Makers of medical and laboratory tubing sets need a clear, single-use male Luer lock fitting for the end of a soft tube. Nurses and technicians turn it by hand onto the female Luer lock of a catheter, stopcock, filter or valve. They must be able to see liquid and bubbles inside it. The tube hangs loose during joining and is clamped before parting. The set maker fits the tube once, by hand, for good. Ports often stand side by side, so the fitting must be slim.

We are injection moulders with a clean room. Our tools form threads with a pitch of at most 0.3 times the thread's largest diameter, and we do not cut tunnel gates.

| Need | Target or limit |
| --- | --- |
| Yearly volume | 2,000,000 |
| Size | 28 mm long and 12.5 mm across at most |
| Clear passage | 1.8 mm or more |
| Tube | Soft PVC, 4.76 ± 0.05 mm outside; pushed home with 15 N at most |
| Female Luer | 6% taper, mouth 4.270 to 4.315 mm; hub up to 6.73 mm; two lugs 7.78 mm across, each about 2.7 mm long round the hub, or a full thread |
| Male cone, ISO 80369-7 | 6% taper; tip 3.925 to 3.990 mm if rigid, to 4.027 mm if semi-rigid plastic; bore 2.9 mm at most |
| Male thread, ISO 80369-7 | Right hand, two starts, lead 5 mm; root 7.9 to 8.1 mm, crest 6.8 to 7.2 mm; tip 2.1 mm or more past the collar |
| Joining | 0.12 N m by fingers, within one and a half turns; no overriding at 0.17 N m |
| Joint | Holds a 35 N pull; no drop falls at 3.3 bar in 30 s |
| Service | Water and saline, 5 to 40 °C; wiped with alcohol before joining |
| Sterilising | Ethylene oxide at 55 °C, or gamma rays |

# The design

**What the joint asks for**

The fitting has two joints. The front one is made by hand, seals on a cone and is held by a thread. The rear one is made once and must then carry whatever the tube carries. The largest clear load is the 35 N pull, which runs from the tube through the fitting into the female's lugs. Pressure is mild: 3.3 bar on a 4.3 mm circle pushes the cones apart with 0.33 × 14.5 = 4.8 N.

The standard fixes most of the front. I am left with the collar, the grip, the tube end, the material and how the piece leaves its mould.

**Fixed collar or turning collar**

A collar that spins on the cone would spare the tube from twisting. It needs a second moulding, a retaining snap that carries 35 N, and two million assemblies a year. A fixed collar makes the fitting one piece, but the tube turns with it. The cones touch after about 200° and are tight after 215°. With the smallest cone in the widest female it takes nearer 310°, and lugs that first land on the ridges' ends can add about 100°, still inside a turn and a half. The tube hangs loose, so the user can twist it back half a turn first. I take the fixed collar.

Wings would ease the fingers, but a useful pair, say 16 mm across, breaks the 12.5 mm limit. I use ten low round ribs instead, 0.25 mm proud and about 10.8 mm across. Two fingers then need 120 N mm / 10.8 mm = 11 N of grip each, or about 25 N of pinch at a friction of 0.45.

**Holding the tube**

The brief fixes the tube's outside but not its bore. A barb would depend on that bore. With a 1.8 mm passage and 0.94 mm walls it is already 3.7 mm across before it has any teeth. A socket works on the size I know and leaves the passage open.

A straight socket of 4.76 ± 0.05 mm could be 0.10 mm loose on the smallest tube, or could scrape the solvent off the largest from the mouth inward. I taper it from 4.88 to 4.62 mm, with a 5.3 mm lead-in. A nominal tube enters freely, touches about 5.6 mm in and is squeezed by 0.14 mm at the stop. The smallest tube in the widest socket still gets 4.71 − 4.67 = 0.04 mm, over the last 1.7 mm. Solvent welds the two, and the taper holds the tube while it dries. A flat seat 11.5 mm deep sets the depth.

On that worst 1.7 mm the 35 N pull shears the bond at 35 / (π × 4.69 × 1.7) = 1.4 MPa.

**Material**

Polypropylene is tough, but it does not solvent-weld to PVC. Polycarbonate does and is tougher than acrylic, but it is stiffer to push through walls near 1 mm, and nothing here needs its heat resistance. I choose uncoloured acrylic, in an impact-modified medical grade that tolerates gamma rays. It counts as semi-rigid, so the cone may use the wider band.

**Cone and bore**

The cone is 3.976 mm at the tip and grows by 6%. Held to ±0.05 mm it runs from 3.926 to 4.026 mm, inside the band. It meets a mid-size female about 5.3 mm in, which leaves 5.5 mm between the female's face and the web. The wedge is therefore the stop, and nothing bottoms first. The tip stands 2.3 mm out of the collar and lines up the parts before the lugs arrive.

The full 2.9 mm bore would leave a tip wall of (3.976 − 2.9) / 2 = 0.54 mm, too thin to fill reliably. I make it 2.1 mm at the tip, widening to 2.7 mm at the tube seat. The cone's wall then stays between 0.94 and 1.01 mm.

**The thread that the tool allows**

A lead of 5 mm with two starts means a pitch of 2.5 mm. Under our 0.3 rule that needs a root of 8.33 mm, and the standard stops at 8.1 mm. Even 8.1 mm allows only 2.43 mm. So either the root or the lead must miss. The root and crest decide whether the lugs are caught, so I keep those at 8.0 and 7.0 mm and take a pitch of 2.4 mm, a lead of 4.8 mm.

The ridges overlap each lug by (7.78 − 7.0) / 2 = 0.39 mm and clear the largest hub by 0.13 mm a side. Along a 2.7 mm lug the lead error is about 0.02 mm. On a fully threaded female 4.7 mm inside the collar it adds up to 0.19 mm, which the axial play has to absorb.

Each ridge has a 0.3 mm crest and 25° flanks, so its foot is 0.77 mm wide. With the whole 35 N at the crests over two lugs, bending at the foot is 35 × 0.5 / (5.4 × 0.77² / 6) = 33 MPa. That is the most stressed place in the pull's path. Tightening loads the ridges as well, which this sum leaves out; the combined stress must be worked out and set against the chosen grade's strength before release. I specify the ridges in a thread list and draw the collar's bore plain at 8.0 mm; the toolmaker grinds the two grooves from the list.

**Getting it out of the mould**

At this volume the piece is injection moulded in a hardened multi-cavity tool; 16 cavities mean 125,000 shots a year. Pulling the thread off its core would stretch the 7 mm crest by 1 mm, or 14%, which acrylic will not survive. A geared sleeve unscrews instead, so the lead is constant and the ridges run right up to the web. The grip ribs sit in grooves of the cavity and stop the piece from turning with the sleeve.

The cone forms in an unsplit insert, so no seam crosses the seal. One stepped pin forms the socket and bore and pilots in that insert; this is why the passage narrows toward the tip. The collar's outside has 0.75° of draft and the socket's about 0.6°.

The tool parts at the collar's mouth, where an 11 mm rim, 1.9 mm high, stiffens the open end. With no tunnel gate available, an edge gate 1.8 mm wide enters there, on a flat 0.2 mm deep. A scar up to 0.12 mm high stays inside the rim's circle, clear of the seal, thread and bond.

The collar is 1.1 to 1.2 mm thick between ribs, the web 1.2 mm, and the socket 0.94 to 1.18 mm behind its lead-in. Inside corners at the web have a 0.3 mm radius. The thickest place, about 2 mm, is where cone, web and socket meet; it may sink a little.

**Order of work**

There are no bought parts and no assembly. The tool fills and cools, the sleeve unscrews, the tool opens and the piece is ejected. The set maker wets the tube with solvent, pushes it to the seat, lets it cure, tests, caps, pouches and sterilises.

**Check against the brief**

- Volume: met by the multi-cavity tool; not costed.
- Size: met, 24.3 mm long and 11.0 mm across the rim.
- Passage: met, 2.1 mm at its narrowest.
- Sight of liquid and bubbles: the acrylic is clear; to be tested behind the ribs and ridges, which distort the view.
- Tube push: to be tested. I estimate 4 N for a nominal tube and about 12 N for the tightest pair.
- Cone: met, with the ±0.05 mm held.
- Thread: root, crest, starts, hand and tip projection met. **Lead missed: 4.8 mm against 5.** The fitting must not be released, or sold as conforming to ISO 80369-7, until its thread is changed to a 2.5 mm pitch, which takes a tool that can go past our 0.3 rule. The model does not yet have the 2.5 mm pitch. Locking on fully threaded females is to be tested.
- Joining within one and a half turns: met, about 410° at worst. Torque of 0.12 N m and overriding at 0.17 N m: to be tested.
- Pull of 35 N and leakage at 3.3 bar: to be tested. The ridges' combined stress is still to be worked out.
- Water, saline and 5 to 40 °C: met by the material.
- Alcohol wipe: to be tested. Alcohol crazes stressed acrylic, so the wipe must dry before locking, and the fitting is not for carrying alcohol.
- Sterilising: to be tested on the chosen grade. It must not be autoclaved.

Two more weak spots remain. A 38 N side force on the bare tip bends the cone's root to 38 × 10.5 / 8.6 = 46 MPa, and a solid cone would only bring that down to 42. A hard 70 N pinch on the empty collar, taken as a plain ring 8.5 mm long and 1.15 mm thick, gives about 55 MPa; the 25 N needed for locking gives about 19. Both spots stay open: the first sum leaves out the notch at the 0.3 mm corner, and I have yet to compare either with what the chosen grade can bear. If it falls short, the cone's root needs a larger radius, or the collar a thicker wall, before the fitting is released.

design.py (build123d, millimetres) builds the pieces and their assembly, and ends with product, the parts list, where each made piece names the folder of its shop programs. Its other words: bodies: what moves as one, the first standing still; order: each copy with the way it comes from, and how far; stands: false if it is held, hung or bolted down; yearly: how many are made in a year; spec: the ratings, loads, sizes and flows of such a product; tolerances: datums, sizes and fits that matter, by piece.

FILE: design.py
"""Male Luer lock fitting with a fixed collar and a bond socket, moulded in one piece."""
from math import radians, tan

from build123d import *


LENGTH = 24.3
SHOULDER_Z = 12
WEB = 1.2
FLOOR_Z = SHOULDER_Z - WEB
ROOT_R = 0.3  # inside corners at the web

# Male Luer cone, ISO 80369-7
TIP_D = 3.976
TAPER = 0.06
TIP_R = 0.25
TIP_OUT = 2.3  # 2.1 at least, and the first full ridge ends within 3.2 of the tip

# Luer lock thread, right hand, to ISO 80369-7 in all but its pitch. The mould's unscrewing sleeve forms
# its two ridges from mouth to web; like every formed thread it is listed, and drawn plain at its root.
THREAD_D = 8
CREST_D = 7  # the ridges catch lugs 7.78 across by 0.39 a side, and clear a hub of 6.73
CREST_W = 0.3
FLANK_ANGLE = 25
# A standard female enters the collar 4.7 at most: even a fully threaded one is then 0.2 out of step, in 0.5 of play
PITCH = 2.4  # the standard has 2.5, but the mould forms a pitch of 0.3 d at most
STARTS = 2
LEAD = STARTS * PITCH
LOCK_THREAD = {
    "male": False, "d": THREAD_D, "pitch": PITCH, "starts": STARTS,
    "crest_d": CREST_D, "crest_width": CREST_W, "flank_angle": FLANK_ANGLE,
    "from": [0, 0, TIP_OUT], "to": [0, 0, FLOOR_Z],
}

# Collar
RIM_D = 11
RIM_H = 1.9
RIM_Z = TIP_OUT + RIM_H
COLLAR_D = 10.4  # between the ribs
SHOULDER_R = 0.5
DRAFT = tan(radians(0.75))
RIBS = 10  # evenly spaced
RIB_CIRCLE_D = 9.7
RIB_R = 0.6
RIB_END_R = 0.45
RIB_END_Z = SHOULDER_Z - 0.2
GATE_Y = RIM_D / 2 - 0.2  # a flat at the back keeps the gate's scar below the rim

# Bond socket for soft tube of 3/16 inch outside diameter
PORT_D = 6.75
PORT_ROOT_D = 7
PORT_R = 0.2
SOCKET_D = 4.88
SOCKET_END_D = 4.62
SOCKET_DEPTH = 11.5
STOP_Z = LENGTH - SOCKET_DEPTH  # a flat seat for the tube's end
STOP_R = 0.15
LEAD_IN, LEAD_IN_D = 0.5, 5.3
BORE_D = 2.1
BORE_STOP_D = 2.7  # it widens toward the tube, which keeps the cone's wall even


def corner(sketch, r, z):
    """The corner of a half section that lies nearest to radius r and height z."""
    return sketch.vertices().sort_by_distance((r, z))[0]


def grip_rib():
    """A round, drafted rib from the rim to the shoulder, with a domed end."""
    end = RIB_R - DRAFT * (RIB_END_Z - RIM_Z), RIB_END_Z
    with BuildPart() as rib:
        with BuildSketch(Plane.XZ) as half:
            Polygon((0, RIM_Z), (RIB_R, RIM_Z), end, (0, RIB_END_Z), align=None)
            fillet(corner(half, *end), RIB_END_R)
        revolve(axis=Axis.Z)
    return rib.part


def make_fitting():
    tip = TIP_D / 2, 0
    cone_root = (TIP_D + TAPER * FLOOR_Z) / 2, FLOOR_Z
    collar_root = THREAD_D / 2, FLOOR_Z
    collar_mouth = THREAD_D / 2, TIP_OUT
    shoulder = COLLAR_D / 2 - DRAFT * (SHOULDER_Z - RIM_Z), SHOULDER_Z
    port_root = PORT_ROOT_D / 2, SHOULDER_Z
    port_end = PORT_D / 2, LENGTH
    socket_end = SOCKET_END_D / 2, STOP_Z
    with BuildPart() as fitting:
        # Cone, collar, web and socket
        with BuildSketch(Plane.XZ) as wall:
            Polygon(
                (BORE_D / 2, 0), tip, cone_root, collar_root, collar_mouth,
                (RIM_D / 2, TIP_OUT), (RIM_D / 2 - DRAFT * RIM_H, RIM_Z), (COLLAR_D / 2, RIM_Z), shoulder,
                port_root, port_end, (LEAD_IN_D / 2, LENGTH), (SOCKET_D / 2, LENGTH - LEAD_IN),
                socket_end, (BORE_STOP_D / 2, STOP_Z),
                align=None,
            )
            fillet(corner(wall, *tip), TIP_R)
            fillet(corner(wall, *port_end), PORT_R)
            fillet([corner(wall, *root) for root in (cone_root, collar_root, port_root)], ROOT_R)
            fillet(corner(wall, *shoulder), SHOULDER_R)
            fillet(corner(wall, *socket_end), STOP_R)
        revolve(axis=Axis.Z)
        # Grip ribs
        with PolarLocations(RIB_CIRCLE_D / 2, RIBS):
            add(grip_rib())
        # Gate flat
        with BuildSketch(Plane.YZ):
            Polygon((GATE_Y, TIP_OUT), (RIM_D, TIP_OUT), (RIM_D, RIM_Z), (GATE_Y - DRAFT * RIM_H, RIM_Z), align=None)
        extrude(amount=RIM_D / 2, both=True, mode=Mode.SUBTRACT)
    return fitting.part


if __name__ == "__main__":
    assembly = Compound(children=[
        Location((0, 0, 0)) * make_fitting(),  # Fitting-1
    ])

GRIP = {"grip": "Fitting-1", "at": [RIB_CIRCLE_D / 2 + RIB_R, 0, (RIM_Z + SHOULDER_Z) / 2]}
ENTRY = 2.6  # until the female's lugs meet the ridges
FREE_TURN, LOCK_TURN = 200, 215  # until the cones touch, and until they are tight when dry

product = {
    "name": "Male Luer lock tubing port fitting",
    "yearly": 2_000_000,
    "pieces": {"Fitting": {"folder": "fitting", "material": "acrylic", "finish": "clear", "threads": [LOCK_THREAD]}},
    "bodies": {"fitting": ["Fitting-1"]},
    "order": [{"put": ["Fitting-1"]}],
    "stands": False,  # it is held, or hangs on its tube
    "tolerances": {"Fitting": {
        "datums": [[(THREAD_D + RIM_D) / 4, 0, TIP_OUT], [0, 0, FLOOR_Z / 2]],
        "features": [
            # ISO 80369-7 for semi-rigid cones (modulus 700 to 3433 MPa, as this acrylic has): 4.376 to 4.476 at 7.5 from the tip
            {"at": [(TIP_D + TAPER * TIP_OUT) / 2, 0, TIP_OUT], "size": [-0.05, 0.05], "ra": 0.2},
            # At its widest the socket still squeezes a tube of 4.76 +/- 0.05 at the stop
            {"at": [(SOCKET_D + SOCKET_END_D) / 4, 0, (LENGTH - LEAD_IN + STOP_Z) / 2], "size": [-0.05, 0.05]},
        ],
    }},
    "spec": {
        "size": [RIM_D, RIM_D / 2 + GATE_Y, LENGTH],
        "grams": 0.9,
        "mates": [["Fitting-1", "luer male lock"]],
        "wetted": ["Fitting-1"],
        "meets": ["water", "saline"],
        "range_c": [5, 55],  # used up to 40; sterilised in ethylene oxide at 55
        "bar": 3.3,
        "flows": [{"of": "water", "bar": 3.3, "in": [0, 0, LENGTH - 1], "out": [0, 0, 1], "bore": BORE_D}],
        "loads": [
            {"in": "Fitting-1", "bar": 3.3},
            {"on": "Fitting-1", "newtons": 35, "way": [0, 0, 1], "at": [SOCKET_D / 2, 0, LENGTH - 2]},
        ],
        "acts": [
            {"act": "lift", "mate": "bench", "from": 0, "to": 30, **GRIP, "by": [],
             "curve": [[0, 0.01], [30, 0.01]], "source": "worked"},
            # Done once, by the maker of the tubing set
            {"act": "bond tube in socket", "mate": "soft PVC tube 4.76", "from": 0, "to": SOCKET_DEPTH, **GRIP,
             "by": ["solvent-wet tube squeezed by the socket's taper"],
             "curve": [[0, 0], [5.6, 0.2], [8.5, 1.2], [SOCKET_DEPTH, 4]], "source": "worked"},
            {"act": "enter the hub", "mate": "luer female lock", "from": 0, "to": ENTRY, **GRIP,
             "by": ["tip brushing the female's mouth"],
             "curve": [[0, 0.1], [ENTRY, 0.3]], "source": "estimated"},
            {"act": "luer lock", "mate": "luer female lock", "from": 0, "to": LOCK_TURN, **GRIP,
             "by": ["lugs on the thread ridges", "cone wedged in the female taper"],
             "curve": [[0, 2], [FREE_TURN, 4], [LOCK_TURN, 120]], "source": "ISO 80369 assembly torque; turn worked"},
            {"act": "luer lock open", "mate": "luer female lock", "from": LOCK_TURN, "to": 0, **GRIP,
             "by": ["friction of the wedged cones", "lugs on the thread ridges"],
             "curve": [[LOCK_TURN, 0], [LOCK_TURN - 2, 85], [FREE_TURN, 4], [0, 2]], "source": "worked"},
            {"act": "pull clear", "mate": "luer female lock", "from": ENTRY, "to": 0, **GRIP,
             "by": ["liquid film on the tip"],
             "curve": [[ENTRY, 0.3], [0, 0.1]], "source": "estimated"},
        ],
    },
}
